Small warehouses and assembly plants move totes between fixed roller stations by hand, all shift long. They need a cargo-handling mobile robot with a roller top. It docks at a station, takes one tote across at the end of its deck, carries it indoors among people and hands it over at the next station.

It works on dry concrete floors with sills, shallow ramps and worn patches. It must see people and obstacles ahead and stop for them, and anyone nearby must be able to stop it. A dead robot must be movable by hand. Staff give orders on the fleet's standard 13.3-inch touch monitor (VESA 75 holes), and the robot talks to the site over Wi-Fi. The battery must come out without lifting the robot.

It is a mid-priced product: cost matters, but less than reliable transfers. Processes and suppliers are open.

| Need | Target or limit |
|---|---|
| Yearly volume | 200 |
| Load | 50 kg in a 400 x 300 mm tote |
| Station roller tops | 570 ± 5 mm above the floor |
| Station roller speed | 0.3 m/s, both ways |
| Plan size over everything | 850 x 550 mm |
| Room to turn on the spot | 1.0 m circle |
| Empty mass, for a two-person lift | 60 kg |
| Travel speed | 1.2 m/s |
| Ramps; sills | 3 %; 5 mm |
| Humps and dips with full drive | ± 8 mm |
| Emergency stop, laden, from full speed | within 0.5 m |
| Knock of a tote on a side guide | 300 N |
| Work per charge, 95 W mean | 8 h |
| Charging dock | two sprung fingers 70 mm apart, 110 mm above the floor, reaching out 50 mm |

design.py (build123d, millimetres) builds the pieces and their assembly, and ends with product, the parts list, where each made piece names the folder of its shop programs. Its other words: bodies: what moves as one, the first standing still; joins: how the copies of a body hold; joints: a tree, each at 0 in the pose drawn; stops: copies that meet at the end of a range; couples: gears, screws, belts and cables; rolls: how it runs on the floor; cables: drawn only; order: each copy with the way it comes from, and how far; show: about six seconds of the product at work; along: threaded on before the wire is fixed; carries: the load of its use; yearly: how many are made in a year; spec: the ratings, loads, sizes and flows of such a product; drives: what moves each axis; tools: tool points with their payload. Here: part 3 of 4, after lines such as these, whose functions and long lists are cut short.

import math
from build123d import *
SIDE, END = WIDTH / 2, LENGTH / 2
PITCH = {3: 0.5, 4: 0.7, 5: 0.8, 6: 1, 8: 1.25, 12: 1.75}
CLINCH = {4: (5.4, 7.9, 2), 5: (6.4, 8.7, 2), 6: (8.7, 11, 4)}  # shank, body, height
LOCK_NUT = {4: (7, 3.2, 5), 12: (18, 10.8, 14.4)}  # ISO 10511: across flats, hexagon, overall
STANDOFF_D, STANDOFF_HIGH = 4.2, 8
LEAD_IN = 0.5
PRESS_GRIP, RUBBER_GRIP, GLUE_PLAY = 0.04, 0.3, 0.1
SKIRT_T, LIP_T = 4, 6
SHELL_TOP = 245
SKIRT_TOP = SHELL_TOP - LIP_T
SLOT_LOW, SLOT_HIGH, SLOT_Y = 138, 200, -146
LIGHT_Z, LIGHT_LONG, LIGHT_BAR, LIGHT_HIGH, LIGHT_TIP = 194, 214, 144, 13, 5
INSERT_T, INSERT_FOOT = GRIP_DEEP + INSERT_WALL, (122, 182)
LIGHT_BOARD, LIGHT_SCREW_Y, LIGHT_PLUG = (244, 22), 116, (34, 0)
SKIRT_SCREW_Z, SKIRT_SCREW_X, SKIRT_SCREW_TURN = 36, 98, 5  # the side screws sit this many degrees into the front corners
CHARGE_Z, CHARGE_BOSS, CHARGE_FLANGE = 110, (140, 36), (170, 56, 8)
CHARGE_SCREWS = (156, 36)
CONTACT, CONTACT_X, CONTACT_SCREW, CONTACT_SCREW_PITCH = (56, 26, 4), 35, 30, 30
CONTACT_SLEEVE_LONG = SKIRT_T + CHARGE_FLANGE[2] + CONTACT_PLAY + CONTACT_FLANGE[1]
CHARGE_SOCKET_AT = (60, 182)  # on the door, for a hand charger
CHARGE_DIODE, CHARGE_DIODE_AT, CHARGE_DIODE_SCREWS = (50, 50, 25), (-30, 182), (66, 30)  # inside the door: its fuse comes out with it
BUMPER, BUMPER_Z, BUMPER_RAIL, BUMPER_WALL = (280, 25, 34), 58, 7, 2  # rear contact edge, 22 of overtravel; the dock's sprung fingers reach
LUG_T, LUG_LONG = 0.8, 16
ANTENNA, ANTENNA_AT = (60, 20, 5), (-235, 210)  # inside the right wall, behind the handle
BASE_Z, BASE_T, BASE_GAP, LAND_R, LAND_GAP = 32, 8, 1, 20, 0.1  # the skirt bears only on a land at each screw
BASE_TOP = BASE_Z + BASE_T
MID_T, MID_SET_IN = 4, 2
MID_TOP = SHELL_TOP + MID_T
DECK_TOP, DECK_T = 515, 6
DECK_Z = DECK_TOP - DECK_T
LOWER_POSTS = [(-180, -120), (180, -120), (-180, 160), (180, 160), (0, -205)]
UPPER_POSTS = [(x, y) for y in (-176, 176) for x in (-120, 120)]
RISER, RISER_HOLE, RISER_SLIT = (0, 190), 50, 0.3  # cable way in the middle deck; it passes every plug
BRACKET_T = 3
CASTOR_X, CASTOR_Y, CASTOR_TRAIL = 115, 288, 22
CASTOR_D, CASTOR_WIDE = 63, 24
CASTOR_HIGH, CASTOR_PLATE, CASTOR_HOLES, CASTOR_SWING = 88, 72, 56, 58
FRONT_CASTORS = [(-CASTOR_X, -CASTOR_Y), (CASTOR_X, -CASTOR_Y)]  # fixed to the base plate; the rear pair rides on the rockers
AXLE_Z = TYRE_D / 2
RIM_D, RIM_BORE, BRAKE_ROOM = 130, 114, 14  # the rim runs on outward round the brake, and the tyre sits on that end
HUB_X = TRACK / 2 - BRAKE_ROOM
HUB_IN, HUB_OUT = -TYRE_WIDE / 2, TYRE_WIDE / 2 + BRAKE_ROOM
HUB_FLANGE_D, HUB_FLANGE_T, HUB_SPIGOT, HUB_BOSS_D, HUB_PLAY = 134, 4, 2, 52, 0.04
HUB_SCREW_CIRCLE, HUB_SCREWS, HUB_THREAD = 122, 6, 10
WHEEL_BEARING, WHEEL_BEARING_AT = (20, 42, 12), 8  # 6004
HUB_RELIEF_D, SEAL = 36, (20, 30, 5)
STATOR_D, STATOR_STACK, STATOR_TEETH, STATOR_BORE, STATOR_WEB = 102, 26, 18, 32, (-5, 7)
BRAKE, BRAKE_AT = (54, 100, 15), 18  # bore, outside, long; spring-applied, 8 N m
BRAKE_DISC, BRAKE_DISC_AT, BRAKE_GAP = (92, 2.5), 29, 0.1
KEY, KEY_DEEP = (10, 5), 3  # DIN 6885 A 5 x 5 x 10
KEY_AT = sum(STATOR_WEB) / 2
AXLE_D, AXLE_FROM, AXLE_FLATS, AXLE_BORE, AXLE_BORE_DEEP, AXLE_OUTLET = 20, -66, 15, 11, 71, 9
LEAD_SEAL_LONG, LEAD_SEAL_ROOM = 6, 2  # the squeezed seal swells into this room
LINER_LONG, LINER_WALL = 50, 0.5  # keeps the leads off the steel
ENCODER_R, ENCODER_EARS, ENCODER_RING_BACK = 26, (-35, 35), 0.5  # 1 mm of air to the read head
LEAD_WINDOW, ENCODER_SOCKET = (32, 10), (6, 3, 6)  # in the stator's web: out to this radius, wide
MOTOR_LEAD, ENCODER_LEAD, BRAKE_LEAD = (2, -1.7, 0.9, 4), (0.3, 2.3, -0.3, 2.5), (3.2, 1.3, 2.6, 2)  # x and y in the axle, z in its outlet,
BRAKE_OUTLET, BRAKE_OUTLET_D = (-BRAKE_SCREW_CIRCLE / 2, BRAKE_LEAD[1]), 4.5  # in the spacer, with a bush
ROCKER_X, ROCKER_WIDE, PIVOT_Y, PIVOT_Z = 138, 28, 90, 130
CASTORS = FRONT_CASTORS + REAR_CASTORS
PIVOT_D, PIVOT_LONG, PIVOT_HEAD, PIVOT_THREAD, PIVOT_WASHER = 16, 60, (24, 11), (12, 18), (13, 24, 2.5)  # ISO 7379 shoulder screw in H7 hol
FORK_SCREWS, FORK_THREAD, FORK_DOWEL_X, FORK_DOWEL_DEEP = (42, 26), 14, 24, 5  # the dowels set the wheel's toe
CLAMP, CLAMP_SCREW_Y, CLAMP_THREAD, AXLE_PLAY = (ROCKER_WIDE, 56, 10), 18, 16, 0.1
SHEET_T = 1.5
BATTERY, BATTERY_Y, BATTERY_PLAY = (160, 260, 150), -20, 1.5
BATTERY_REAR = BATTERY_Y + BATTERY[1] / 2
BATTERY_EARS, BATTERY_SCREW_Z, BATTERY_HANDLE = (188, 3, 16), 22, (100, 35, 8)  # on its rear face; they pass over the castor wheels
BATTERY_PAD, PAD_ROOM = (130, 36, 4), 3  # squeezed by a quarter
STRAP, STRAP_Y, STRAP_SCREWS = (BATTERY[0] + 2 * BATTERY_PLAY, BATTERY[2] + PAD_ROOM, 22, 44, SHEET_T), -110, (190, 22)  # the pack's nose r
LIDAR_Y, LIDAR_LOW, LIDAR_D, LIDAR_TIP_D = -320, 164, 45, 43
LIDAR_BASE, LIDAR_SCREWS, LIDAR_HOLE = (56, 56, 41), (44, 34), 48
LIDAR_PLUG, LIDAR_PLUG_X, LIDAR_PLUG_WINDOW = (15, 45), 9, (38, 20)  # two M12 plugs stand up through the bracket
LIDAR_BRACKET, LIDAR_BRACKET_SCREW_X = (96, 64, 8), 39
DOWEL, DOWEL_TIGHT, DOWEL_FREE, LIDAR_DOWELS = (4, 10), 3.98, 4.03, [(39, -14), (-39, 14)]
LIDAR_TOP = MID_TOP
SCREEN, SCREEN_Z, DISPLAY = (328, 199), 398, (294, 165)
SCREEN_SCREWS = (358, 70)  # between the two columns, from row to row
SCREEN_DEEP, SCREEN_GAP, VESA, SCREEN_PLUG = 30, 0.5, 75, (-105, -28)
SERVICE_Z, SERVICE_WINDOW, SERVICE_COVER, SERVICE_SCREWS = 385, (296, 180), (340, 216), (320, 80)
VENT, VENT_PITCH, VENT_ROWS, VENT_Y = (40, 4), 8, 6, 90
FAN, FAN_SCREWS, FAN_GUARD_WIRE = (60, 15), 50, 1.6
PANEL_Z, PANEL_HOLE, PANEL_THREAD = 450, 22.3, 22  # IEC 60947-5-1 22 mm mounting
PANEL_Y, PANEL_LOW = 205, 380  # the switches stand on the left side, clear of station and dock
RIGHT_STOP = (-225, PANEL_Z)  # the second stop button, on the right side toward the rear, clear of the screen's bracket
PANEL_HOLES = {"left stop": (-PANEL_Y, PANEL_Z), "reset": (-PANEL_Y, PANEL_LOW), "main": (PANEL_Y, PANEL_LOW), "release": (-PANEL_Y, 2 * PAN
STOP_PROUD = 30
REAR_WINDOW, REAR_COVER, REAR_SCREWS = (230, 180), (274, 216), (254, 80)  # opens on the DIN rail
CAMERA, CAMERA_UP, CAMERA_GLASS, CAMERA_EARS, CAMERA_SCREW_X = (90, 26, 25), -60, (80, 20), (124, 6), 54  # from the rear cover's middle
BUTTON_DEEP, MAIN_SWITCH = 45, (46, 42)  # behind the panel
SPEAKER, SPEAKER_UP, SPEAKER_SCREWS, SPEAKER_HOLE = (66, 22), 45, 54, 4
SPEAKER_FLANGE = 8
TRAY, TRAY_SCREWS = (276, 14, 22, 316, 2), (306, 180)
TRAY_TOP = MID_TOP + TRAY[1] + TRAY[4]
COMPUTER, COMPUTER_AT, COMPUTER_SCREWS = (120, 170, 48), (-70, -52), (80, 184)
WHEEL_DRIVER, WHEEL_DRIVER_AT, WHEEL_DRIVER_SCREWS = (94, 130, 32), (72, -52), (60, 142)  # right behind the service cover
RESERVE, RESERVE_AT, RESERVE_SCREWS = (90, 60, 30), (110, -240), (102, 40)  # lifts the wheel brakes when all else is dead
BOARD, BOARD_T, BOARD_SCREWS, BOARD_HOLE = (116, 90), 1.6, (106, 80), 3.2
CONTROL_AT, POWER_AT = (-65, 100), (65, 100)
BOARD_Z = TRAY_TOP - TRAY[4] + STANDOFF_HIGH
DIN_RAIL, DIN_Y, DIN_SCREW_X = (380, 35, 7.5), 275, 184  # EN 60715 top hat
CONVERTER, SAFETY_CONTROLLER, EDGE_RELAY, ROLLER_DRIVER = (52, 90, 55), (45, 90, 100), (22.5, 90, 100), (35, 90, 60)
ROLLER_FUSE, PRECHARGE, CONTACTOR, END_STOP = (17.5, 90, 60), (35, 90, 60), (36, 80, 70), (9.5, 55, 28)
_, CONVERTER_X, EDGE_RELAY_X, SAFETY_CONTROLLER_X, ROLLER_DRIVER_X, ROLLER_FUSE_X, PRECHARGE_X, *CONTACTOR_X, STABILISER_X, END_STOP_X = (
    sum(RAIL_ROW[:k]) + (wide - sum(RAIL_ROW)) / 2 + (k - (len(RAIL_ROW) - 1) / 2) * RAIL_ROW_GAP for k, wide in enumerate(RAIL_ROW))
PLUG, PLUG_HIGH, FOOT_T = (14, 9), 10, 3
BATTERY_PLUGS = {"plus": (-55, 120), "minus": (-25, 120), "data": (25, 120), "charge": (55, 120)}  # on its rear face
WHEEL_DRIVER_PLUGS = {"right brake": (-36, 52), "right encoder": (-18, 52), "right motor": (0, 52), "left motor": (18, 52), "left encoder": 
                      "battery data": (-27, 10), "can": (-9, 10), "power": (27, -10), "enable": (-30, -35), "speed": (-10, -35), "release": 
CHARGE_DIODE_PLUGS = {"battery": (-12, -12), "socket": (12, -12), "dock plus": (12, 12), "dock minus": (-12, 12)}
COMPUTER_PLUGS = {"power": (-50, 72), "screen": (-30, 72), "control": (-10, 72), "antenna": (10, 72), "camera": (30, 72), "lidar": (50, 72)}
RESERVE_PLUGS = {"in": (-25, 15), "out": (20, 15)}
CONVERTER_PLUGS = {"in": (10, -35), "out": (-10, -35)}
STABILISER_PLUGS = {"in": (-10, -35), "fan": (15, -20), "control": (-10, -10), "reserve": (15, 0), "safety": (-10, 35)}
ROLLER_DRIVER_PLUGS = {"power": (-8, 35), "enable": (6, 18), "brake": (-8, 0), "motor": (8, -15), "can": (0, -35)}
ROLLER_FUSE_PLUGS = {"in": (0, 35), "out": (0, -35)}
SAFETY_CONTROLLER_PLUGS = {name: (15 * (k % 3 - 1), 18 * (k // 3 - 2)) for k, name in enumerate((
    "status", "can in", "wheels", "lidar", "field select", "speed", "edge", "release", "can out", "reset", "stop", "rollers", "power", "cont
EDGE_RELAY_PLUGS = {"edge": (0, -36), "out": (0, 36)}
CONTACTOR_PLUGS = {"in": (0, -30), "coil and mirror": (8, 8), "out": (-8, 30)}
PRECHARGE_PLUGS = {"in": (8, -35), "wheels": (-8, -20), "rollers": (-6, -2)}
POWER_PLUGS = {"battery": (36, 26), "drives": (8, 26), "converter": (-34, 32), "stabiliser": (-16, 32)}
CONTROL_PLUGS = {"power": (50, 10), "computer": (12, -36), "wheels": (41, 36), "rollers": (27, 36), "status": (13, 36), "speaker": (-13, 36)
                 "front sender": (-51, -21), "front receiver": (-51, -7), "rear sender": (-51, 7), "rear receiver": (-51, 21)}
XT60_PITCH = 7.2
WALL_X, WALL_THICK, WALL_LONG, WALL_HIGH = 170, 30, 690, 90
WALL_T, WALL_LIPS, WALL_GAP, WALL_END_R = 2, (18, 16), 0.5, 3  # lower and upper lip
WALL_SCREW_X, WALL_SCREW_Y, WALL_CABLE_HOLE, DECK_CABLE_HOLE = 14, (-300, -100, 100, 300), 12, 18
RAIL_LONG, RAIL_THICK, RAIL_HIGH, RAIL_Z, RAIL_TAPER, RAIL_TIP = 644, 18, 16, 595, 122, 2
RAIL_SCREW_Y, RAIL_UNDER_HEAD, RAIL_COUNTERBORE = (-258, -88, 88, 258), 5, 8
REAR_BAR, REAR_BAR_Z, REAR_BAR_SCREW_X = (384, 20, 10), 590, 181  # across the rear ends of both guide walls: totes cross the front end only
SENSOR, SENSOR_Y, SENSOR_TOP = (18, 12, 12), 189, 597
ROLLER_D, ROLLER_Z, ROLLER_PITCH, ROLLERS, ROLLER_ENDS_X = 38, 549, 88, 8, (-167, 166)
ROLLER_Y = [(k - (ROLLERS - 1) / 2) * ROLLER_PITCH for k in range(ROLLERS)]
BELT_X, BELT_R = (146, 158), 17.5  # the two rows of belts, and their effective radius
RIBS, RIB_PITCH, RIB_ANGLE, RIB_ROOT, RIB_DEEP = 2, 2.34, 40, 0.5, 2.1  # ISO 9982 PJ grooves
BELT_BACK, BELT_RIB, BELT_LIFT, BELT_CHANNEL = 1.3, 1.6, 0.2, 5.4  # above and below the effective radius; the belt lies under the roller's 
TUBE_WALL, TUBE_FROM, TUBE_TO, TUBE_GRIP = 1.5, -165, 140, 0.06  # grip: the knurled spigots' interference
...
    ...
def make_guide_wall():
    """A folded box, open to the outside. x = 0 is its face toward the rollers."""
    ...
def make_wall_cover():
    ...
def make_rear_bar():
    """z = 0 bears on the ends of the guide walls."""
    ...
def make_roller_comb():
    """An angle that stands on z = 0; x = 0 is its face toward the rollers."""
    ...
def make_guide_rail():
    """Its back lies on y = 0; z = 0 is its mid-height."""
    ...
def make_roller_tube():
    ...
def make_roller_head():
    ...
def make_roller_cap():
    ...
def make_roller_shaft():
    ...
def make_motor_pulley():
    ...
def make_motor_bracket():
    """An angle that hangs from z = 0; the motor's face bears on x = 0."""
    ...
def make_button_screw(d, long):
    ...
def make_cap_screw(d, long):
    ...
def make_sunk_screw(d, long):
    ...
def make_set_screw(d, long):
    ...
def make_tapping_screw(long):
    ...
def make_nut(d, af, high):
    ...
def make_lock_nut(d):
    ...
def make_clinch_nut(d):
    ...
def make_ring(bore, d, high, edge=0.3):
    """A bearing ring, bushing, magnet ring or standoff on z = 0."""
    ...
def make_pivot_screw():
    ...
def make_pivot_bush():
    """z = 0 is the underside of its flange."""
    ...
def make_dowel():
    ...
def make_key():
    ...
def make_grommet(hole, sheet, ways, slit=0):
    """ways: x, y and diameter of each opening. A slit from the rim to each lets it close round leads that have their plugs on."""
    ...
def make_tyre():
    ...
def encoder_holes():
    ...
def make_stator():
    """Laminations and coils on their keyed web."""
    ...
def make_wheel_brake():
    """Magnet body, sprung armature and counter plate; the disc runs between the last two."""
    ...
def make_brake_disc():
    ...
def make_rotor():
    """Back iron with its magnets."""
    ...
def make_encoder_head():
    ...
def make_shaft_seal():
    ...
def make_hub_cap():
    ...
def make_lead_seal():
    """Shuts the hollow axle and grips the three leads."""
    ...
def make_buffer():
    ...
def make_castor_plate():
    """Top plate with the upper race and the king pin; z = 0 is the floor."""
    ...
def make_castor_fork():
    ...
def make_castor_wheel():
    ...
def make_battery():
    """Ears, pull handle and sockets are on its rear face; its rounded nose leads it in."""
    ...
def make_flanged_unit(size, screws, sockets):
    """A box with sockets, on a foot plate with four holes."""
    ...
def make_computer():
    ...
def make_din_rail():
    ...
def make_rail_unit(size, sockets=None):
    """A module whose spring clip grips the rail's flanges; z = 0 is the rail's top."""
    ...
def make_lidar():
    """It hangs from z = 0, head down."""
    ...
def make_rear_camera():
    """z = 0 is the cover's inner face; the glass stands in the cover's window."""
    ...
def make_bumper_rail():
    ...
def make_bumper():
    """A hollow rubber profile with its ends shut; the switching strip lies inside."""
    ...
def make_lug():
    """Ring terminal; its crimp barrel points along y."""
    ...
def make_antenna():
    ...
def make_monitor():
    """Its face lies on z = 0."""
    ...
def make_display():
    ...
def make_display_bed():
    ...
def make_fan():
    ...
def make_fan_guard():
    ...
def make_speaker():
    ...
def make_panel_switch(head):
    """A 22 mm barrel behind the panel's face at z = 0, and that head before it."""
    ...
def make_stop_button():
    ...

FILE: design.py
def make_reset_button():
    return make_panel_switch([(13, 0), (13, 2), (11, 3), (9, 3), (9, 2), (0, 2)])


def make_release_switch():
    """With its key in."""
    with BuildPart() as switch:
        add(make_panel_switch([(13, 0), (13, 6), (12, 7), (0, 7)]))
        Box(2, 18, STOP_PROUD - 4, align=ABOVE)
    return switch.part


def make_charge_socket():
    return make_panel_switch([(13, 0), (13, 2), (12, 3), (7, 3), (7, -10), (0, -10)])


def make_main_switch():
    """Its body lies behind the panel, its neck and knob pass through."""
    with BuildPart() as switch:
        with Locations((0, 0, -SHEET_T)):
            Box(MAIN_SWITCH[0], *MAIN_SWITCH, align=BELOW)
            Cylinder(PANEL_THREAD / 2, 12, align=ABOVE)
        Box(19, 6, 24, align=ABOVE)
    return switch.part


def make_light_sensor():
    """Its back lies on y = 0, its top on z = 0."""
    with BuildPart() as sensor:
        Box(SENSOR[1], SENSOR[0], SENSOR[2], align=(Align.CENTER, Align.MIN, Align.MAX))
        drilled([facing((0, SENSOR[0], -SENSOR[2] / 2), (0, 1, 0))], 7, 0.5)
        drilled([(0, RAIL_THICK / 2, 0)], 3, 6)
    return sensor.part


def make_gearmotor():
    """Its mounting face lies on z = 0."""
    r = MOTOR_D / 2
    with BuildPart() as motor:
        revolve(turned(chamfered([(0, -MOTOR_LONG), (r, -MOTOR_LONG, 2), (r, -48), (r - 1, -48), (r - 1, -45), (r, -45), (r, 0, LEAD_IN), (MOTOR_PILOT / 2, 0), (MOTOR_PILOT / 2, 2, LEAD_IN), (0, 2)])), Axis.Z)
        drilled([(0, 0, 2)], MOTOR_SHAFT[0] + 0.1, 18)
        drilled([(0, 0, -12)], 14.1, 4.2)
        drilled(ring(MOTOR_SCREW_CIRCLE, 4, 45), 4, 9)
    return motor.part


def make_roller_brake():
    """On the rear end of the motor's shaft, under its hood."""
    with BuildPart() as brake:
        revolve(turned(chamfered([(0, 0), (MOTOR_D / 2, 0, 1), (MOTOR_D / 2, -MOTOR_BRAKE, 2), (0, -MOTOR_BRAKE)])), Axis.Z)
    return brake.part


def make_gearmotor_shaft():
    d, long = MOTOR_SHAFT
    with BuildPart() as shaft:
        revolve(turned(chamfered([(0, -16.1), (7, -16.1), (7, -12.1), (d / 2, -12.1), (d / 2, long, LEAD_IN), (0, long)])), Axis.Z)
        with Locations((MOTOR_FLAT + d / 2, 0, long)):
            Box(d, d, 18, align=BELOW, mode=Mode.SUBTRACT)
    return shaft.part


def make_belt():
    half, under, back = RIBS * RIB_PITCH / 2, BELT_R + BELT_LIFT, BELT_R + BELT_BACK
    with BuildPart() as belt:
        with BuildLine() as path:
            for s in (-1, 1):
                x = s * ROLLER_PITCH / 2
                ThreePointArc((x, -BELT_R), (x + s * BELT_R, 0), (x, BELT_R))
                Line((-x, s * BELT_R), (x, s * BELT_R))
        with BuildSketch(Plane.YZ):
            Polygon((back, half), (under, half), *rib_flanks(BELT_R - BELT_RIB, under)[::-1], (under, -half), (back, -half), align=None)
        sweep(path=path.wire())
    return belt.part


# ======== Places

HALVES = [Location(), Rot(0, 0, 180)]  # the left side, and the same turned to the right side
WALLS = [LEFT.location, RIGHT.location]
UP, DOWN = (0, 0, 1), (0, 0, -1)
X, Y, Z = Vector(1, 0, 0), Vector(0, 1, 0), Vector(UP)
SIDES, OUT = ("left", "right"), (X, -X)  # outward on each side
FLIP = Rot(180, 0, 0)


def across(x, y, z):
    """A place whose z runs along the axles and whose x points up."""
    return Plane((x, y, z), x_dir=UP, z_dir=(1, 0, 0)).location


def upright(places, z):
    return [Pos(x, y, z) for x, y in places]


def spread(parents, places):
    return [parent * place for parent in parents for place in places]


def between(a, b, x):
    """A belt's place in the plane x, from one axis (y, z) to another."""
    return Plane((x, (a[0] + b[0]) / 2, (a[1] + b[1]) / 2), x_dir=(0, b[0] - a[0], b[1] - a[1]), z_dir=(1, 0, 0)).location


WHEELS = spread(HALVES, [across(HUB_X, 0, AXLE_Z)])

HUB_COVERS = spread(WHEELS, [Pos(0, 0, HUB_IN) * FLIP, Pos(0, 0, HUB_OUT)])  # inner, outer
ROCKER_PLACES = upright(ROCKERS, 0)
PIVOTS = [across(x, PIVOT_Y, PIVOT_Z) for x, _ in ROCKERS]
CASTOR_PLACES = upright(CASTORS, 0)
ROLLER_PLACES = [across(0, y, ROLLER_Z) for y in ROLLER_Y]
ROLLER_ENDS = [Pos(0, 0, TUBE_FROM) * FLIP, Pos(0, 0, TUBE_TO)]  # cap, head
ROLLER_BEARINGS = spread(ROLLER_PLACES, [end * Pos(0, 0, -spigot) for end, spigot in zip(ROLLER_ENDS, (CAP_SPIGOT, HEAD_SPIGOT))])
BATTERY_FACE = Plane((0, BATTERY_REAR, BASE_TOP), x_dir=(-1, 0, 0), z_dir=(0, 1, 0))
MOTOR_PLACE = across(MOTOR_X, 0, MOTOR_Z)
CHARGE_PLACE, DIODE_PLACE = on(REAR, [(0, CHARGE_Z)])[0], on(REAR, [CHARGE_DIODE_AT])[0] * FLIP
DOOR_FACE = REAR.offset(SKIRT_T)
SLEEVE_FOOT = SKIRT_T - CONTACT_SLEEVE_LONG
LUG_PLACES = spread([CHARGE_PLACE], upright(about(CONTACTS, CONTACT_HOLES[1:]), SLEEVE_FOOT - LUG_T))
SOCKET_PLACE, BUMPER_PLACE = on(DOOR_FACE, [CHARGE_SOCKET_AT, (0, BUMPER_Z)])
ANTENNA_PLACE = RIGHT.location * Pos(*ANTENNA_AT, -SKIRT_T) * FLIP
LIGHT_PLACES = spread(WALLS, [Pos(0, LIGHT_Z, -INSERT_T - BOARD_T)])
SCREEN_PLACE = RIGHT.location * Pos(0, SCREEN_Z)
SCREEN_BRACKET_PLACE = SCREEN_PLACE * Pos(0, 0, -SHEET_T) * FLIP
SERVICE_PLACE = LEFT.location * Pos(0, SERVICE_Z)
FAN_PLACE = SERVICE_PLACE * Pos(VENT_Y, 0) * FLIP
PANEL = dict(zip(PANEL_HOLES, on(LEFT, PANEL_HOLES.values())))
BUTTONS = [PANEL["left stop"], *on(RIGHT, [RIGHT_STOP]), PANEL["reset"], PANEL["release"]]
REAR_COVER_PLACE = REAR.location * Pos(0, SERVICE_Z)
SPEAKER_PLACE, CAMERA_PLACE = spread([REAR_COVER_PLACE], [Pos(0, SPEAKER_UP), Pos(0, CAMERA_UP)])
COVER_PLACES = spread(WALLS, [Pos(0, DECK_TOP, WALL_X + WALL_THICK - SHEET_T - SIDE)])
RAIL_PLACES = spread(HALVES, [Pos(WALL_X, 0, 0) * Rot(0, 0, 90)])
REAR_BAR_PLACE = REAR.location * Pos(0, REAR_BAR_Z, WALL_LONG / 2 - END)
SENSOR_PLACES = spread(RAIL_PLACES, upright([(-SENSOR_Y, 0), (SENSOR_Y, 0)], SENSOR_TOP))
DIN_TOP = MID_TOP + DIN_RAIL[2]
# Each belt: the roller it drives, the roller that drives it (0 is the motor), its groove
BELTS = [(4, 0, 1), (3, 4, 0), (2, 3, 1), (1, 2, 0), (5, 0, 0), (6, 5, 1), (7, 6, 0), (8, 7, 1)]
BELT_AXES = [(0, MOTOR_Z)] + [(y, ROLLER_Z) for y in ROLLER_Y]
RING_GAP, WHEEL_RACE_D, ROLLER_RACE_D = 0.6, 27, 17.1

if __name__ == "__main__":
    button = {size: make_button_screw(*size) for size in ((3, 6), (3, 12), (3, 30), (4, 6), (4, 8), (4, 10), (4, 12), (4, 16), (4, 25), (5, 8), (5, 12), (5, 16), (6, 10), (6, 12), (6, 20), (8, 16), (8, 20))}
    sunk = {size: make_sunk_screw(*size) for size in ((3, 10), (3, 12), (4, 12), (4, CONTACT_SCREW), (5, 20), (6, 20), (8, 25))}
    cap = {size: make_cap_screw(*size) for size in ((4, 10), (6, 10), (6, 25))}
    clinch = {d: make_clinch_nut(d) for d in CLINCH}
    lock_nut = {d: make_lock_nut(d) for d in LOCK_NUT}

    def each(piece, places):
        return [place * piece for place in places]

    assembly = Compound(children=[
        Pos(0, 0, BASE_Z) * make_base_plate(),  # Base plate-1
        *each(make_lower_post(), upright(LOWER_POSTS, BASE_TOP)),  # Lower post
        *each(sunk[8, 25], beneath(LOWER_POSTS, BASE_Z)),  # Post foot screw
        *each(make_castor_seat(), upright(FRONT_CASTORS, BASE_TOP)),  # Castor seat
        *each(cap[6, 10], upright(SEAT_HOLES, BASE_TOP + BRACKET_T)),  # Seat screw
        *each(make_castor_plate(), CASTOR_PLACES),  # Castor plate
        *each(make_castor_fork(), CASTOR_PLACES),  # Castor fork
        *each(make_castor_wheel(), spread(CASTOR_PLACES, [across(0, -CASTOR_TRAIL, CASTOR_D / 2)])),  # Castor wheel
        *each(clinch[6], upright(about(FRONT_CASTORS, CASTOR_PLATE_HOLES), CASTOR_HIGH + BRACKET_T)),  # Castor nut
        *each(button[6, 10], beneath(about(CASTORS, CASTOR_PLATE_HOLES), CASTOR_HIGH - 3)),  # Castor screw

        *each(make_axle(), WHEELS),  # Axle
        *each(make_ring(AXLE_BORE - 2 * LINER_WALL, AXLE_BORE - GLUE_PLAY, LINER_LONG, 0.1), spread(WHEELS, [Pos(0, 0, AXLE_FROM + LEAD_SEAL_LONG + LEAD_SEAL_ROOM)])),  # Axle liner
        *each(make_lead_seal(), spread(WHEELS, [Pos(0, 0, AXLE_FROM)])),  # Lead seal
        *each(make_ring(AXLE_OUTLET - 2 * LINER_WALL, AXLE_OUTLET - GLUE_PLAY, (STATOR_BORE - AXLE_BORE) / 2, 0.1), spread(WHEELS, [facing((-AXLE_BORE / 2, 0, 0), -X)])),  # Outlet bush
        *each(make_key(), spread(WHEELS, [Plane((STATOR_BORE / 2 - KEY_DEEP, 0, KEY_AT), x_dir=UP, z_dir=(1, 0, 0)).location])),  # Stator key
        *each(make_stator(), WHEELS),  # Wheel stator
        *each(make_encoder_head(), spread(WHEELS, [Pos(0, 0, STATOR_WEB[0])])),  # Encoder head
        *each(button[3, 6], spread(WHEELS, beneath(encoder_holes(), STATOR_WEB[0] - 1))),  # Encoder screw
        *each(make_brake_spacer(), WHEELS),  # Brake spacer
        *each(make_ring(BRAKE_OUTLET_D - 2 * LINER_WALL, BRAKE_OUTLET_D - GLUE_PLAY, BRAKE_AT - STATOR_WEB[1], 0.1), spread(WHEELS, [Pos(*BRAKE_OUTLET, STATOR_WEB[1])])),  # Spacer bush
        *each(make_wheel_brake(), WHEELS),  # Wheel brake
        *each(make_brake_disc(), spread(WHEELS, [Pos(0, 0, BRAKE_DISC_AT)])),  # Brake disc
        *each(button[3, 30], spread(WHEELS, beneath(BRAKE_HOLES, STATOR_WEB[0]))),  # Brake screw
        *each(make_rotor(), WHEELS),  # Wheel rotor
        *each(make_wheel_rim(), WHEELS),  # Wheel rim
        *each(make_tyre(), spread(WHEELS, [Pos(0, 0, BRAKE_ROOM)])),  # Tyre
        *each(make_hub_cover(), HUB_COVERS),  # Hub cover
        *each(make_ring(WHEEL_BEARING[0], WHEEL_RACE_D, WHEEL_BEARING[2]), spread(HUB_COVERS, [Pos(0, 0, HUB_BOSS_END)])),  # Wheel bearing inner ring
        *each(make_ring(WHEEL_RACE_D + RING_GAP, *WHEEL_BEARING[1:]), spread(HUB_COVERS, [Pos(0, 0, HUB_BOSS_END)])),  # Wheel bearing outer ring
        *each(make_ring(HUB_BOSS_D + GLUE_PLAY, HUB_BOSS_D + 10, 4), spread(HUB_COVERS[::2], [Pos(0, 0, HUB_BOSS_END + ENCODER_RING_BACK)])),  # Encoder ring
        *each(make_shaft_seal(), spread(HUB_COVERS[::2], [Pos(0, 0, HUB_FLANGE_T - SEAL[2])])),  # Shaft seal
        *each(make_hub_cap(), spread(HUB_COVERS[1::2], [Pos(0, 0, HUB_FLANGE_T - SEAL[2])])),  # Hub cap
        *each(sunk[4, 12], spread(HUB_COVERS, upright(ring(HUB_SCREW_CIRCLE, HUB_SCREWS), HUB_FLANGE_T))),  # Hub screw

        *each(make_rocker(), ROCKER_PLACES),  # Rocker
        *each(make_pivot_bush(), spread(PIVOTS, [Pos(0, 0, -ROCKER_WIDE / 2) * FLIP, Pos(0, 0, ROCKER_WIDE / 2)])),  # Pivot bush
        *each(make_axle_clamp(), upright(ROCKERS, AXLE_Z - AXLE_FLATS / 2 - CLAMP[2])),  # Axle clamp
        *each(cap[6, 25], beneath(about(ROCKERS, CLAMP_HOLES), AXLE_Z - AXLE_FLATS / 2 - CLAMP[2])),  # Clamp screw
        *each(make_rocker_seat(), spread(ROCKER_PLACES, [Pos(0, CASTOR_Y, CASTOR_HIGH)])),  # Rocker seat
        *each(sunk[6, 20], spread(ROCKER_PLACES, beneath(about([(0, CASTOR_Y)], ROCKER_SEAT_HOLES), CASTOR_HIGH))),  # Rocker seat screw
        *each(make_pivot_fork(), upright(FORKS, BASE_TOP)),  # Pivot fork
        *each(make_pivot_screw(), spread(PIVOTS, [Pos(0, 0, PIVOT_LONG / 2)])),  # Pivot screw
        *each(make_ring(*PIVOT_WASHER, 0.1), spread(PIVOTS, beneath([(0, 0)], -PIVOT_LONG / 2))),  # Pivot washer
        *each(lock_nut[12], spread(PIVOTS, beneath([(0, 0)], -PIVOT_LONG / 2 - PIVOT_WASHER[2]))),  # Pivot nut
        *each(make_dowel(), upright(FORK_DOWEL_HOLES, BASE_TOP + FORK_DOWEL_DEEP - DOWEL[1])),  # Fork dowel
        *each(button[6, 20], beneath(FORK_HOLES, BASE_Z)),  # Fork screw
        *each(make_buffer(), upright(BUFFER_HOLES, BASE_TOP)),  # Bump buffer

        Pos(0, BATTERY_Y, BASE_TOP) * make_battery(),  # Battery-1
        *each(make_battery_stop(), upright(BATTERY_STOPS, BASE_TOP)),  # Battery stop
        *each(sunk[5, 20], beneath(STOP_HOLES, BASE_Z)),  # Battery stop screw
        *each(button[5, 12], on(BATTERY_FACE.offset(BATTERY_EARS[1]), [(x, BATTERY_SCREW_Z) for x, _ in BATTERY_STOPS])),  # Battery screw
        Pos(0, STRAP_Y, BASE_TOP + STRAP[1] - BATTERY_PAD[2]) * make_battery_pad(),  # Battery pad-1
        Pos(0, STRAP_Y, BASE_TOP) * make_battery_strap(),  # Battery strap-1
        *each(button[5, 8], upright(STRAP_HOLES, BASE_TOP + SHEET_T)),  # Strap screw

        Location() * make_skirt(),  # Skirt-1
        Pos(0, 0, SLOT_LOW - LIP_T) * make_slot_floor(),  # Slot floor-1
        Pos(0, 0, SLOT_HIGH) * make_slot_ceiling(),  # Slot ceiling-1
        Pos(0, 0, SLOT_LOW) * make_slot_wall(),  # Slot wall-1
        *each(make_shell_rim(), spread(HALVES, [Pos(0, 0, SKIRT_TOP)])),  # Shell rim
        *each(make_side_insert(), WALLS),  # Side insert
        *each(make_light_lens(), spread(WALLS, [Pos(0, LIGHT_Z, -SKIRT_T)])),  # Light lens
        *each(make_light_board(), LIGHT_PLACES),  # Light board
        *each(make_tapping_screw(9.5), spread(LIGHT_PLACES, beneath([(-LIGHT_SCREW_Y, 0), (LIGHT_SCREW_Y, 0)], 0))),  # Light screw
        *each(make_door_bar(), spread(on(REAR.offset(-SKIRT_T), DOOR_HOLES[1::3]), [Rot(0, 0, 90)])),  # Door bar
        REAR.location * make_battery_door(),  # Battery door-1
        *each(button[4, 16], on(DOOR_FACE, DOOR_HOLES)),  # Door screw
        DIODE_PLACE * make_flanged_unit(CHARGE_DIODE, CHARGE_DIODE_SCREWS, CHARGE_DIODE_PLUGS),  # Charge diode-1
        *each(button[4, 16], spread([DIODE_PLACE], beneath(grid(*CHARGE_DIODE_SCREWS), -SKIRT_T))),  # Diode screw
        *each(lock_nut[4], spread([DIODE_PLACE], upright(grid(*CHARGE_DIODE_SCREWS), FOOT_T))),  # Diode nut
        CHARGE_PLACE * make_charge_block(),  # Charge block-1
        *each(make_charge_contact(), spread([CHARGE_PLACE], upright(CONTACTS, SKIRT_T))),  # Charge contact
        *each(sunk[4, CONTACT_SCREW], spread([CHARGE_PLACE], upright(about(CONTACTS, CONTACT_HOLES), SKIRT_T + CONTACT[2]))),  # Contact screw
        *each(make_contact_sleeve(), spread([CHARGE_PLACE], upright(about(CONTACTS, CONTACT_HOLES), SLEEVE_FOOT))),  # Contact sleeve
        *each(make_lug(), LUG_PLACES),  # Ring terminal
        *each(lock_nut[4], spread(LUG_PLACES, [FLIP]) + spread([CHARGE_PLACE], beneath(about(CONTACTS, CONTACT_HOLES[:1]), SLEEVE_FOOT))),  # Terminal nut
        *each(button[4, 12], spread([CHARGE_PLACE], upright(grid(*CHARGE_SCREWS), SKIRT_T))),  # Charge block screw
        SOCKET_PLACE * make_charge_socket(),  # Charge socket-1
        BUMPER_PLACE * make_bumper_rail(),  # Bumper rail-1
        BUMPER_PLACE * make_bumper(),  # Bumper-1
        *each(button[4, 10], spread([BUMPER_PLACE], beneath(BUMPER_HOLES, -SKIRT_T))),  # Bumper screw
        ANTENNA_PLACE * make_antenna(),  # Antenna-1
        *each(button[3, 12], [facing((*at, SKIRT_SCREW_Z), (*way, 0)) for at, way in SKIRT_HOLES]),  # Skirt screw

        Pos(0, 0, SHELL_TOP) * make_middle_deck(),  # Middle deck-1
        *each(clinch[5], beneath(HOUSING_HOLES, SHELL_TOP)),  # Deck nut
        Pos(*RISER, SHELL_TOP) * make_grommet(RISER_HOLE, MID_T, RISER_LANES.values(), RISER_SLIT),  # Cable entry plate-1
        Pos(0, LIDAR_Y, LIDAR_TOP) * make_lidar_bracket(),  # Lidar bracket-1
        Pos(0, LIDAR_Y, LIDAR_TOP) * make_lidar(),  # Lidar-1
        *each(sunk[3, 12], upright(about([(0, LIDAR_Y)], grid(*LIDAR_SCREWS)), LIDAR_TOP + LIDAR_BRACKET[2])),  # Lidar screw
        *each(make_dowel(), upright(LIDAR_DOWEL_HOLES, SHELL_TOP + 0.5)),  # Lidar dowel
        *each(button[4, 12], upright(about([(0, LIDAR_Y)], LIDAR_BRACKET_HOLES), LIDAR_TOP + LIDAR_BRACKET[2])),  # Lidar bracket screw
        *each(make_upper_post(), upright(UPPER_POSTS, MID_TOP)),  # Upper post
        *each(button[8, 20], beneath(UPPER_POSTS, SHELL_TOP) + upright(LOWER_POSTS, MID_TOP) + upright(UPPER_POSTS, DECK_TOP)),  # Post screw
        *each(make_tapping_screw(13), upright(RIM_HOLES, MID_TOP)),  # Rim screw

        Pos(0, 0, MID_TOP) * make_electronics_tray(),  # Electronics tray-1
        *each(button[4, 6], upright(grid(*TRAY_SCREWS), MID_TOP + TRAY[4])),  # Tray screw
        *each(clinch[4], beneath(COMPUTER_HOLES + WHEEL_DRIVER_HOLES, TRAY_TOP - TRAY[4])),  # Tray nut
        Pos(*COMPUTER_AT, TRAY_TOP) * make_computer(),  # Computer-1
        *each(button[4, 8], upright(COMPUTER_HOLES, TRAY_TOP + FOOT_T)),  # Computer screw
        Pos(*WHEEL_DRIVER_AT, TRAY_TOP) * make_flanged_unit(WHEEL_DRIVER, WHEEL_DRIVER_SCREWS, WHEEL_DRIVER_PLUGS),  # Wheel driver-1
        *each(button[4, 8], upright(WHEEL_DRIVER_HOLES, TRAY_TOP + FOOT_T)),  # Driver screw
        Pos(*RESERVE_AT, MID_TOP) * make_flanged_unit(RESERVE, RESERVE_SCREWS, RESERVE_PLUGS),  # Brake reserve-1
        *each(button[4, 8], upright(RESERVE_HOLES, MID_TOP + FOOT_T)),  # Reserve screw
        *each(make_ring(3, STANDOFF_D, STANDOFF_HIGH, 0.1), upright(BOARD_HOLES, TRAY_TOP - TRAY[4])),  # Standoff
        Pos(*CONTROL_AT, BOARD_Z) * make_control_board(),  # Control board-1
        Pos(*POWER_AT, BOARD_Z) * make_power_board(),  # Power board-1
        *each(button[3, 6], upright(BOARD_HOLES, BOARD_Z + BOARD_T)),  # Board screw
        Pos(0, DIN_Y, MID_TOP) * make_din_rail(),  # DIN rail-1
        *each(button[4, 6], upright(DIN_HOLES, MID_TOP + 1)),  # DIN rail screw
        Pos(CONVERTER_X, DIN_Y, DIN_TOP) * make_rail_unit(CONVERTER, CONVERTER_PLUGS),  # Converter-1
        Pos(ROLLER_DRIVER_X, DIN_Y, DIN_TOP) * make_rail_unit(ROLLER_DRIVER, ROLLER_DRIVER_PLUGS),  # Roller driver-1
        Pos(ROLLER_FUSE_X, DIN_Y, DIN_TOP) * make_rail_unit(ROLLER_FUSE, ROLLER_FUSE_PLUGS),  # Roller fuse-1
        Pos(SAFETY_CONTROLLER_X, DIN_Y, DIN_TOP) * make_rail_unit(SAFETY_CONTROLLER, SAFETY_CONTROLLER_PLUGS),  # Safety controller-1
        Pos(EDGE_RELAY_X, DIN_Y, DIN_TOP) * make_rail_unit(EDGE_RELAY, EDGE_RELAY_PLUGS),  # Edge relay-1
        Pos(PRECHARGE_X, DIN_Y, DIN_TOP) * make_rail_unit(PRECHARGE, PRECHARGE_PLUGS),  # Precharge unit-1
        *each(make_rail_unit(CONTACTOR, CONTACTOR_PLUGS), upright([(x, DIN_Y) for x in CONTACTOR_X], DIN_TOP)),  # Contactor
        Pos(STABILISER_X, DIN_Y, DIN_TOP) * make_rail_unit(CONVERTER, STABILISER_PLUGS),  # Stabiliser-1
        *each(make_rail_unit(END_STOP), upright([(-END_STOP_X, DIN_Y), (END_STOP_X, DIN_Y)], DIN_TOP)),  # Rail end stop

        Location() * make_housing(),  # Housing-1
        *each(button[5, 8], upright(HOUSING_HOLES, MID_TOP + SHEET_T)),  # Housing screw
        *each(make_rim_bar(), spread(upright(SIDE_BARS, DECK_Z), [Rot(0, 0, 90)]) + upright(END_BARS, DECK_Z)),  # Rim bar
        SCREEN_PLACE * make_monitor(),  # Touch monitor-1
        SCREEN_PLACE * make_display(),  # Display panel-1
        SCREEN_PLACE * make_display_bed(),  # Display bed-1
        SCREEN_BRACKET_PLACE * make_screen_bracket(),  # Screen bracket-1
        *each(clinch[4], spread([SCREEN_BRACKET_PLACE], upright(columns(*SCREEN_SCREWS), SHEET_T))),  # Screen nut
        *each(button[4, 8], spread([SCREEN_BRACKET_PLACE], upright(grid(VESA, VESA), SCREEN_DEEP))),  # Monitor screw
        *each(button[4, 6], spread([SCREEN_PLACE], upright(columns(*SCREEN_SCREWS), 0))),  # Screen screw
        *each(clinch[4], spread([SERVICE_PLACE], beneath(columns(*SERVICE_SCREWS), -SHEET_T)) + spread([REAR_COVER_PLACE], beneath(columns(*REAR_SCREWS), -SHEET_T))),  # Service nut
        SERVICE_PLACE * make_service_cover(),  # Service cover-1
        REAR_COVER_PLACE * make_rear_cover(),  # Rear cover-1
        *each(button[4, 6], spread([SERVICE_PLACE], upright(columns(*SERVICE_SCREWS), SHEET_T)) + spread([REAR_COVER_PLACE], upright(columns(*REAR_SCREWS), SHEET_T))),  # Service screw
        FAN_PLACE * make_fan(),  # Fan-1
        FAN_PLACE * Pos(0, 0, FAN[1]) * make_fan_guard(),  # Fan guard-1
        *each(button[4, 25], spread([FAN_PLACE], beneath(FAN_HOLES, -SHEET_T))),  # Fan screw
        *each(lock_nut[4], spread([FAN_PLACE], upright(FAN_HOLES, FAN[1] + FAN_GUARD_WIRE))),  # Fan nut
        SPEAKER_PLACE * FLIP * make_speaker(),  # Speaker-1
        *each(button[4, 16], spread([SPEAKER_PLACE], upright(SPEAKER_HOLES, SHEET_T))),  # Speaker screw
        *each(lock_nut[4], spread([SPEAKER_PLACE], beneath(SPEAKER_HOLES, -SPEAKER_FLANGE))),  # Speaker nut
        CAMERA_PLACE * make_rear_camera(),  # Rear camera-1
        *each(button[4, 8], spread([CAMERA_PLACE], upright(CAMERA_HOLES, SHEET_T))),  # Camera screw
        *each(make_stop_button(), BUTTONS[:2]),  # Stop button
        PANEL["reset"] * make_reset_button(),  # Reset button-1
        PANEL["release"] * make_release_switch(),  # Release switch-1
        PANEL["main"] * make_main_switch(),  # Main switch-1
        *each(make_nut(PANEL_THREAD, 27, 4), [*spread(BUTTONS, beneath([(0, 0)], -SHEET_T)), PANEL["main"], SOCKET_PLACE * Pos(0, 0, -SKIRT_T) * FLIP]),  # Panel nut

        Pos(0, 0, DECK_Z) * make_top_deck(),  # Top deck-1
        *each(sunk[4, 12], upright(DECK_EDGE_HOLES, DECK_TOP)),  # Deck edge screw
        *each(make_guide_wall(), spread(HALVES, [Pos(WALL_X, 0, DECK_TOP)])),  # Guide wall
        *each(clinch[6], upright(WALL_HOLES, DECK_TOP + WALL_T)),  # Wall nut

        *each(button[6, 12], beneath(WALL_HOLES, DECK_Z)),  # Wall screw
        *each(make_grommet(WALL_CABLE_HOLE, WALL_T, [(0, 0, 8)]), upright(WALL_CABLE_WAYS, DECK_TOP)),  # Wall grommet
        *each(clinch[4], spread(COVER_PLACES, beneath(COVER_HOLES, -WALL_T))),  # Cover nut
        *each(clinch[4], spread(RAIL_PLACES, [facing((x, -WALL_T, RAIL_Z), -Y) for x in RAIL_SCREW_Y])),  # Rail nut
        *each(make_wall_cover(), COVER_PLACES),  # Wall cover
        REAR_BAR_PLACE * make_rear_bar(),  # Rear bar-1
        *each(clinch[5], spread([REAR_BAR_PLACE], beneath(REAR_BAR_HOLES, -WALL_T))),  # Rear bar nut
        *each(button[5, 16], spread([REAR_BAR_PLACE], upright(REAR_BAR_HOLES, REAR_BAR[2]))),  # Rear bar screw
        *each(button[4, 6], spread(COVER_PLACES, upright(COVER_HOLES, SHEET_T))),  # Cover screw
        *each(make_guide_rail(), spread(RAIL_PLACES, [Pos(0, 0, RAIL_Z)])),  # Guide rail
        *each(cap[4, 10], spread(RAIL_PLACES, [facing((x, RAIL_UNDER_HEAD, RAIL_Z), (0, 1, 0)) for x in RAIL_SCREW_Y])),  # Rail screw
        *each(make_light_sensor(), SENSOR_PLACES),  # Load sensor
        *each(sunk[3, 10], spread(SENSOR_PLACES, [Pos(0, RAIL_THICK / 2, RAIL_Z + RAIL_HIGH / 2 - SENSOR_TOP)])),  # Sensor screw
        Pos(COMB_X, 0, DECK_TOP) * make_roller_comb(),  # Roller comb-1
        *each(button[5, 8], upright(COMB_HOLES, DECK_TOP + WALL_T)),  # Comb screw
        *each(make_roller_tube(), spread(ROLLER_PLACES, [Pos(0, 0, TUBE_FROM)])),  # Roller tube
        *each(make_roller_cap(), spread(ROLLER_PLACES, ROLLER_ENDS[:1])),  # Roller cap
        *each(make_roller_head(), spread(ROLLER_PLACES, ROLLER_ENDS[1:])),  # Roller head
        *each(make_roller_shaft(), ROLLER_PLACES),  # Roller shaft
        *each(make_ring(ROLLER_BEARING[0], ROLLER_RACE_D, ROLLER_BEARING[2]), ROLLER_BEARINGS),  # Roller bearing inner ring
        *each(make_ring(ROLLER_RACE_D + RING_GAP, *ROLLER_BEARING[1:]), ROLLER_BEARINGS),  # Roller bearing outer ring
        *each(button[8, 16], spread(HALVES, [across(WALL_X + WALL_T, y, ROLLER_Z) for y in ROLLER_Y])),  # Roller screw
        *each(make_belt(), [between(BELT_AXES[a], BELT_AXES[b], BELT_X[groove]) for a, b, groove in BELTS]),  # Belt
        Pos(MOTOR_X, 0, DECK_Z) * make_motor_bracket(),  # Motor bracket-1
        *each(clinch[5], beneath(MOTOR_BRACKET_HOLES, DECK_Z - BRACKET_T)),  # Motor bracket nut
        *each(button[5, 12], upright(MOTOR_BRACKET_HOLES, DECK_TOP)),  # Motor bracket screw
        MOTOR_PLACE * make_gearmotor(),  # Gearmotor-1
        MOTOR_PLACE * Pos(0, 0, -MOTOR_LONG) * make_roller_brake(),  # Roller brake-1
        MOTOR_PLACE * make_gearmotor_shaft(),  # Gearmotor shaft-1
        *each(button[4, 10], spread([MOTOR_PLACE], upright(ring(MOTOR_SCREW_CIRCLE, 4, 45), BRACKET_T))),  # Motor screw
        across(PULLEY_FROM, 0, MOTOR_Z) * make_motor_pulley(),  # Motor pulley-1
        Pos(PULLEY_SCREW_X, 0, MOTOR_Z + MOTOR_FLAT + 12) * make_set_screw(4, 12),  # Pulley set screw-1
    ])


# ======== Harness. Leads that run together are tied every 100 mm; the ties are left out

BEND = 3.4  # radius of a bend, in diameters
RED_LEAD, BLACK_LEAD, GREY_LEAD = "red rubber", "black rubber", "grey rubber"
LOOP_X, LOOP_Z, BAY_Z = 104, 150, 215  # the wheel leads rise here from the axle's end, and cross the bay above the battery's way out
DOOR_SLACK_X, DOOR_SLACK_Y = 170, 250  # the door's two leads loop out to here, so that it can be drawn back and then unplugged


def sockets(places, at, z):
    return {name: Vector(at[0] + x, at[1] + y, z) for name, (x, y) in places.items()}


def wall_sockets(places, place, z):
    return {name: (place * Pos(x, y, z)).position for name, (x, y) in places.items()}


def at_height(place, z):
    x, y, *_ = place
    return Vector(x, y, z)


def over(a, b, z, *via):
    """Corners of a run that leaves a upright, crosses at the height z and reaches b upright."""
    return [a, *[at_height(place, z) for place in (a, *via, b)], b]


def leaving(at, way, far):
    """The first two corners of a run that leaves a level socket."""
    return [Vector(at), Vector(at) + way * far]


def route(*runs):
    """Runs end to end; places that lie on a straight stretch drop out."""
    points = [p for run in runs for p in run]
    points = [p for p, q in zip(points, points[1:]) if (p - q).length > 0.01] + points[-1:]
    return [points[0], *[b for a, b, c in zip(points, points[1:], points[2:]) if (b - a).get_angle(c - b) > 0.1], points[-1]]


def lead(d, finish, *runs, moving=None, bends=0):
    """A cable with its corners rounded. Its first bends ride on the moving body."""
    corners = route(*runs)
    ways = [(b - a).normalized() for a, b in zip(corners, corners[1:])]
    stations = [(corners[0], ways[0])]
    for corner, a, b in zip(corners[1:], ways, ways[1:]):
        cut = BEND * d * math.tan(math.radians(a.get_angle(b) / 2))
        stations += [(corner - a * cut, a), (corner + b * cut, b)]
    stations += [(corners[-1], ways[-1])]
    return {"d": d, "finish": finish, "through": [[moving if moving and k <= 2 * bends else "chassis", list(at), list(way)] for k, (at, way) in enumerate(stations)]}


def into(plug, run, z, *via):
    """A run goes on to the height z, across and down into an upright plug."""
    return route(run, over(run[-1], plug, z, *via))


riser = sockets({name: lane[:2] for name, lane in RISER_LANES.items()}, RISER, MID_TOP)
battery = wall_sockets(BATTERY_PLUGS, BATTERY_FACE.location, PLUG_HIGH)
charge_diode = wall_sockets(CHARGE_DIODE_PLUGS, DIODE_PLACE, CHARGE_DIODE[2] + PLUG_HIGH)
wheel_driver = sockets(WHEEL_DRIVER_PLUGS, WHEEL_DRIVER_AT, TRAY_TOP + WHEEL_DRIVER[2] + PLUG_HIGH)
reserve = sockets(RESERVE_PLUGS, RESERVE_AT, MID_TOP + RESERVE[2] + PLUG_HIGH)
computer = sockets(COMPUTER_PLUGS, COMPUTER_AT, TRAY_TOP + COMPUTER[2] + PLUG_HIGH)
power, control = (sockets(places, at, BOARD_Z + BOARD_T) for places, at in ((POWER_PLUGS, POWER_AT), (CONTROL_PLUGS, CONTROL_AT)))
converter, stabiliser, roller_driver, roller_fuse, safety, edge_relay, precharge, *contactors = (sockets(places, (x, DIN_Y), DIN_TOP + size[2] + PLUG_HIGH) for places, x, size in (
    (CONVERTER_PLUGS, CONVERTER_X, CONVERTER), (STABILISER_PLUGS, STABILISER_X, CONVERTER), (ROLLER_DRIVER_PLUGS, ROLLER_DRIVER_X, ROLLER_DRIVER), (ROLLER_FUSE_PLUGS, ROLLER_FUSE_X, ROLLER_FUSE),
    (SAFETY_CONTROLLER_PLUGS, SAFETY_CONTROLLER_X, SAFETY_CONTROLLER), (EDGE_RELAY_PLUGS, EDGE_RELAY_X, EDGE_RELAY), (PRECHARGE_PLUGS, PRECHARGE_X, PRECHARGE), *[(CONTACTOR_PLUGS, x, CONTACTOR) for x in CONTACTOR_X]))
main_switch = [(PANEL["main"] * Pos(0, up, -SHEET_T - MAIN_SWITCH[1])).position for up in (-12, 12)]
left_stop, right_stop, reset_button, release_switch, charge_socket = ((place * Pos(0, 0, -BUTTON_DEEP)).position for place in (*BUTTONS, SOCKET_PLACE))
contacts = [(place * Pos(0, LUG_LONG, LUG_T / 2)).position for place in LUG_PLACES]
lights = [(place * Pos(*LIGHT_PLUG)).position for place in LIGHT_PLACES]
screen = (SCREEN_PLACE * Pos(*SCREEN_PLUG, -SCREEN_DEEP - PLUG_HIGH)).position
speaker = (SPEAKER_PLACE * Pos(0, 0, -SPEAKER[1])).position
camera = (CAMERA_PLACE * Pos(0, CAMERA[1] / 2 + PLUG_HIGH, -CAMERA[2] / 2)).position
lidar = sockets({"data": (LIDAR_PLUG_X, 0), "fields": (-LIDAR_PLUG_X, 0)}, (0, LIDAR_Y), LIDAR_TOP + LIDAR_PLUG[1])
roller_motor, roller_brake = (Vector(MOTOR_X - back + MOTOR_LEAD_AT, MOTOR_D / 2, MOTOR_Z) for back in (MOTOR_LONG, MOTOR_LONG + MOTOR_BRAKE))


def from_battery(name, lane):
    """Back from the pack's rear face, across, and up through the middle deck."""
    return into(riser[lane], leaving(battery[name], Y, 25), battery[name].Z)


def wheel_lead(k, what, lane, reach, spread_by, z, start=()):
    """From the stator's web out through the hollow axle, up in a bow that follows the rocker, and through the middle deck to the driver."""
    high, y, along, d = lane
    name, x = f"{SIDES[k]} {what}", LOOP_X + spread_by
    inside = [(WHEELS[k] * Pos(u, y, w)).position for u, w in (*[(-reach, w) for w in (*start, along)], (high, along), (high, x - HUB_X))]
    bow = [at_height(inside[-1], LOOP_Z), Vector(OUT[k].X * x, PIVOT_Y / 2, BAY_Z + spread_by)]
    return lead(d, BLACK_LEAD, into(riser[name], inside + bow, BAY_Z + spread_by, (OUT[k].X * x, PIVOT_Y)), over(riser[name], wheel_driver[name], z), moving=f"{SIDES[k]} rocker", bends=len(inside) - 2)


def dock_lead(k, name, finish):
    """Up from a contact's terminal, and round into the diode."""
    run = leaving(charge_diode[name], -Y, 20)
    return lead(4, finish, into(contacts[k], run, contacts[k].Z + 15))


def sensor_lead(k, y, socket, z):
    """Through the guide wall, down its middle and through the top deck."""
    x, _ = WALL_CABLE_WAYS[k]
    at = Vector(OUT[k].X * WALL_X, y, SENSOR_TOP - SENSOR[2] / 2)
    return lead(3, GREY_LEAD, into(control[socket], [at, Vector(x, y, at.Z), Vector(x, math.copysign(2, y), at.Z)], z))


# Supply rails
#   Battery, 25.6 V (22 to 29.2), 40 A: battery - main switch with its 40 A breaker - power board (6 mm2).
#   Charge, 29.2 V, 10 A: dock contacts or charge socket - charge diode with its 15 A fuse, all on the rear door - battery (2 x 2.5 mm2). The diode keeps contacts and socket dead.
#   Drives, 30 A fuse F1: power board - two contactors in series - precharge unit - wheel driver, 24 A peak (2 x 4 mm2); precharge unit - roller fuse, 6 A (2 x 2.5 mm2) - roller driver (2 x 0.75 mm2).
#     Only the plus is switched; the minus runs through, so no return current takes the CAN leads.
#   12 V, 5 A from the converter, 5 A fuse F2: computer, and through it monitor, lidar and rear camera.
#   24 V regulated, 2.5 A from the stabiliser, 5 A fuse F3: safety controller with edge relay, contactor coils and brakes (1.6 A), fan, the brake reserve's trickle charge (30 mA),
#     and the control board with lights, load sensors and its own 5 V, 1 A and 3.3 V, 0.2 A.
#   Brake release, 24 V, 1 A: brake reserve with its 2 A fuse - key switch - the wheel driver's release input (2 x 0.5 mm2). It lifts both wheel brakes for half an hour,
#     with the pack flat, the main switch off or any stop tripped; the switch's two NC contacts make the safety controller hold the drives off meanwhile.
# Loads and inputs
#   Wheel motors: wheel driver, 3 x 1 mm2 PTFE each, 7.5 A rated and 19 A peak. Wheel encoders: wheel driver, 5 V and signals. Wheel brakes: wheel driver, 24 V, 0.5 A to lift. All three pass through the hollow axle.
#   Roller motor with its Hall sensors, and roller brake (24 V, 0.2 A): roller driver, one cable each.
#   CAN: battery's BMS (charge left, current, dock found) - wheel driver - control board - safety controller - roller driver.
#   Load sensors (two senders, two receivers), both lights, speaker: control board, one cable each. Fan: stabiliser.
#   Lidar (12 V and Ethernet), rear camera (USB), monitor (12 V, video and touch), antenna (coax), control board (serial line): computer.
# Stops: the safety controller has an output pair for the contactors and one for each driver's enable lead, which carries torque-off and the brake supply; a status contact tells the control board.
#   Emergency stop, latching: both stop buttons (two NC channels, in series), and the rear contact edge through its edge relay, which watches the 8k2 resistor and opens two contacts on a press or a broken lead.
#     It drops both contactors and both enables, and all three brakes close by their springs. The mirror contacts must be back before the reset button works.
#   Obstacle stop, self-restarting: the lidar's two field outputs drop the wheels' enable only. Contactors and rollers stay on, and the wheels restart 2 s after the field is clear.
#     A lidar of this size has no safety rating, so this stop has none either.
#   Field select: the controller sets the lidar's field from the wheel speeds that the driver repeats to it: 0.7 m ahead up to 1.2 m/s, 0.2 m up to 0.3 m/s. When the control board asks to dock,
#     and only under 0.1 m/s, it takes the docking field, which leaves out the station's face; overspeed drops the wheels' enable.
CABLES = [
    lead(5, RED_LEAD, from_battery("plus", "plus"), [at_height(riser["plus"], main_switch[0].Z)], leaving(main_switch[0], -X, 90)[::-1]),
    lead(5, RED_LEAD, into(power["battery"] - Y * XT60_PITCH / 2, leaving(main_switch[1], -X, 105), main_switch[1].Z)),
    lead(5, BLACK_LEAD, from_battery("minus", "minus"), over(riser["minus"], power["battery"] + Y * XT60_PITCH / 2, 310)),
    lead(4, GREY_LEAD, from_battery("data", "battery data"), over(riser["battery data"], wheel_driver["battery data"], 354)),
    lead(6, BLACK_LEAD, leaving(battery["charge"], Y, 100), [Vector(-DOOR_SLACK_X, DOOR_SLACK_Y - 30, battery["charge"].Z), Vector(-DOOR_SLACK_X, DOOR_SLACK_Y + 20, charge_diode["battery"].Z)],
         leaving(charge_diode["battery"], -Y, 60)[::-1]),
    dock_lead(1, "dock plus", RED_LEAD), dock_lead(0, "dock minus", BLACK_LEAD),
    lead(6, BLACK_LEAD, leaving(charge_socket, -Y, 25), leaving(charge_diode["socket"], -Y, 31)[::-1]),
    lead(8, BLACK_LEAD, over(power["drives"], contactors[1]["in"], 375)),
    lead(8, BLACK_LEAD, over(contactors[1]["out"], contactors[0]["in"], 365)),
    lead(8, BLACK_LEAD, over(contactors[0]["out"], precharge["in"], 365)),
    lead(8, BLACK_LEAD, over(precharge["wheels"], wheel_driver["power"], 390)),
    lead(6, BLACK_LEAD, over(precharge["rollers"], roller_fuse["in"], 350)),
    lead(5, BLACK_LEAD, over(roller_fuse["out"], roller_driver["power"], 345)),
    lead(6, BLACK_LEAD, into(roller_driver["motor"], leaving(roller_motor, Y, 25), MOTOR_Z)),
    lead(3, BLACK_LEAD, into(roller_driver["brake"], leaving(roller_brake, Y, 25), MOTOR_Z)),
    *[wheel_lead(k, "motor", MOTOR_LEAD, LEAD_WINDOW[0], -5, 325) for k in range(2)],
    *[wheel_lead(k, "encoder", ENCODER_LEAD, ENCODER_R - ENCODER_SOCKET[0] / 2, -1, 320) for k in range(2)],
    *[wheel_lead(k, "brake", BRAKE_LEAD, -BRAKE_OUTLET[0], 3, 330, [BRAKE_AT]) for k in range(2)],
    lead(5, BLACK_LEAD, over(power["converter"], converter["in"], 358, (-90, 200))),
    lead(5, BLACK_LEAD, over(converter["out"], computer["power"], 345, (-150, 140))),
    lead(5, BLACK_LEAD, over(power["stabiliser"], stabiliser["in"], 340)),
    lead(4, BLACK_LEAD, over(stabiliser["safety"], safety["power"], 400)),
    lead(4, BLACK_LEAD, over(stabiliser["control"], control["power"], 350)),
    lead(3, BLACK_LEAD, over(stabiliser["fan"], Vector(SIDE - FAN[1] / 2, VENT_Y, SERVICE_Z + FAN[0] / 2), 430)),
    lead(3, BLACK_LEAD, over(stabiliser["reserve"], reserve["in"], 352, (178, 200), (150, -200))),
    lead(4, BLACK_LEAD, into(reserve["out"], leaving(release_switch - 5 * Y, -X, 25), release_switch.Z)),
    lead(4, BLACK_LEAD, leaving(release_switch + 5 * Y, -X, 30), over(release_switch + Vector(-30, 5, 0), wheel_driver["release"], 345, (155, -140))),
    lead(4, GREY_LEAD, leaving(release_switch + 5 * Z, -X, 125), over(release_switch + Vector(-125, 0, 5), safety["release"], 420)),
    lead(5, GREY_LEAD, leaving(left_stop - 4 * Z, -X, 35), over(left_stop - Vector(35, 0, 4), left_stop + Vector(-35, 2 * PANEL_Y, 4), 390), [right_stop + Vector(35, 0, 4), right_stop + 4 * Z]),
    lead(5, GREY_LEAD, leaving(right_stop - 4 * Z, X, 35), [at_height(safety["stop"], PANEL_Z + 4), safety["stop"]]),
    lead(4, GREY_LEAD, leaving(reset_button, -X, 110), over(reset_button - X * 110, safety["reset"], 440)),
    lead(4, GREY_LEAD, over(lidar["fields"] - 2.5 * X, safety["lidar"], 436)),
    lead(4, GREY_LEAD, over(lidar["fields"] + 2.5 * X, safety["field select"], 425)),
    lead(4, GREY_LEAD, over(wheel_driver["speed"], safety["speed"], 405)),
    lead(4, GREY_LEAD, leaving(BUMPER_PLACE.position, -Y, 60), into(riser["bumper"], over(BUMPER_PLACE.position - Y * 60, Vector(DOOR_SLACK_X, DOOR_SLACK_Y, BAY_Z), 135, (0, 270)), BAY_Z),
         over(riser["bumper"], edge_relay["edge"], 385)),
    lead(4, GREY_LEAD, over(edge_relay["out"], safety["edge"], 385)),
    *[lead(4, GREY_LEAD, over(safety[f"contactor {k + 1}"], contactors[k]["coil and mirror"], z)) for k, z in enumerate((392, 385))],
    lead(4, GREY_LEAD, over(safety["wheels"], wheel_driver["enable"], 395)),
    lead(4, GREY_LEAD, over(safety["rollers"], roller_driver["enable"], 385)),
    lead(3, GREY_LEAD, over(safety["status"], control["status"], 380)),
    lead(4, GREY_LEAD, over(computer["control"], control["computer"], 340)),
    lead(6, BLACK_LEAD, into(computer["screen"], leaving(screen, X, 25), screen.Z)),
    lead(6, GREY_LEAD, over(lidar["data"], computer["lidar"], 350)),
    lead(4, GREY_LEAD, over(camera, computer["camera"], 412, (computer["camera"].X, 330))),
    lead(3, BLACK_LEAD, into(riser["antenna"], leaving((ANTENNA_PLACE * Pos(0, 0, ANTENNA[2])).position, X, 100), ANTENNA_AT[1]), over(riser["antenna"], computer["antenna"], 334, (-31, 136))),
    lead(4, GREY_LEAD, over(control["wheels"], wheel_driver["can"], 378)),
    lead(4, GREY_LEAD, over(control["rollers"], safety["can in"], 390)),
    lead(4, GREY_LEAD, over(safety["can out"], roller_driver["can"], 385)),
    lead(3, BLACK_LEAD, into(control["speaker"], leaving(speaker, -Y, 12), speaker.Z)),
    lead(4, GREY_LEAD, into(riser["left light"], leaving(lights[0], -X, 40), BAY_Z + 12, (130, 195)), over(riser["left light"], control["left light"], 340)),
    lead(4, GREY_LEAD, into(riser["right light"], leaving(lights[1], X, 40), BAY_Z + 12, (-130, 195)), over(riser["right light"], control["right light"], 300)),
    sensor_lead(0, -SENSOR_Y, "front sender", 365), sensor_lead(0, SENSOR_Y, "rear sender", 370),
    sensor_lead(1, -SENSOR_Y, "front receiver", 310), sensor_lead(1, SENSOR_Y, "rear receiver", 310),
]


# ======== The product

WHITE, BLACK, ZINC, ALUMINIUM, DARK = "#ececee paint", "black plastic", "zinc steel", "aluminium", "blackened steel"
CORNERS = ("front right", "front left", "rear right", "rear left")


def some(name, count, group=0):
    """The names of count copies; group picks the first, second, ... lot of them."""
    return [f"{name}-{group * count + k + 1}" for k in range(count)]


def one(name, k=0):
    return f"{name}-{k + 1}"


def made(name, material, finish, **more):
    return {name: {"folder": name.lower().replace(" ", "_"), "material": material, "finish": finish, **more}}


def unit(bought, material, finish, grams, threads=()):
    return {"bought": bought, "material": material, "finish": finish, "grams": grams, **({"threads": list(threads)} if threads else {})}


def thread(d, start, end, male=False, pitch=None):
    return {"male": male, "d": d, "pitch": pitch or PITCH[d], "from": list(start), "to": list(end)}


def threads(d, places, low, high):
    return [thread(d, (x, y, low), (x, y, high)) for x, y in places]
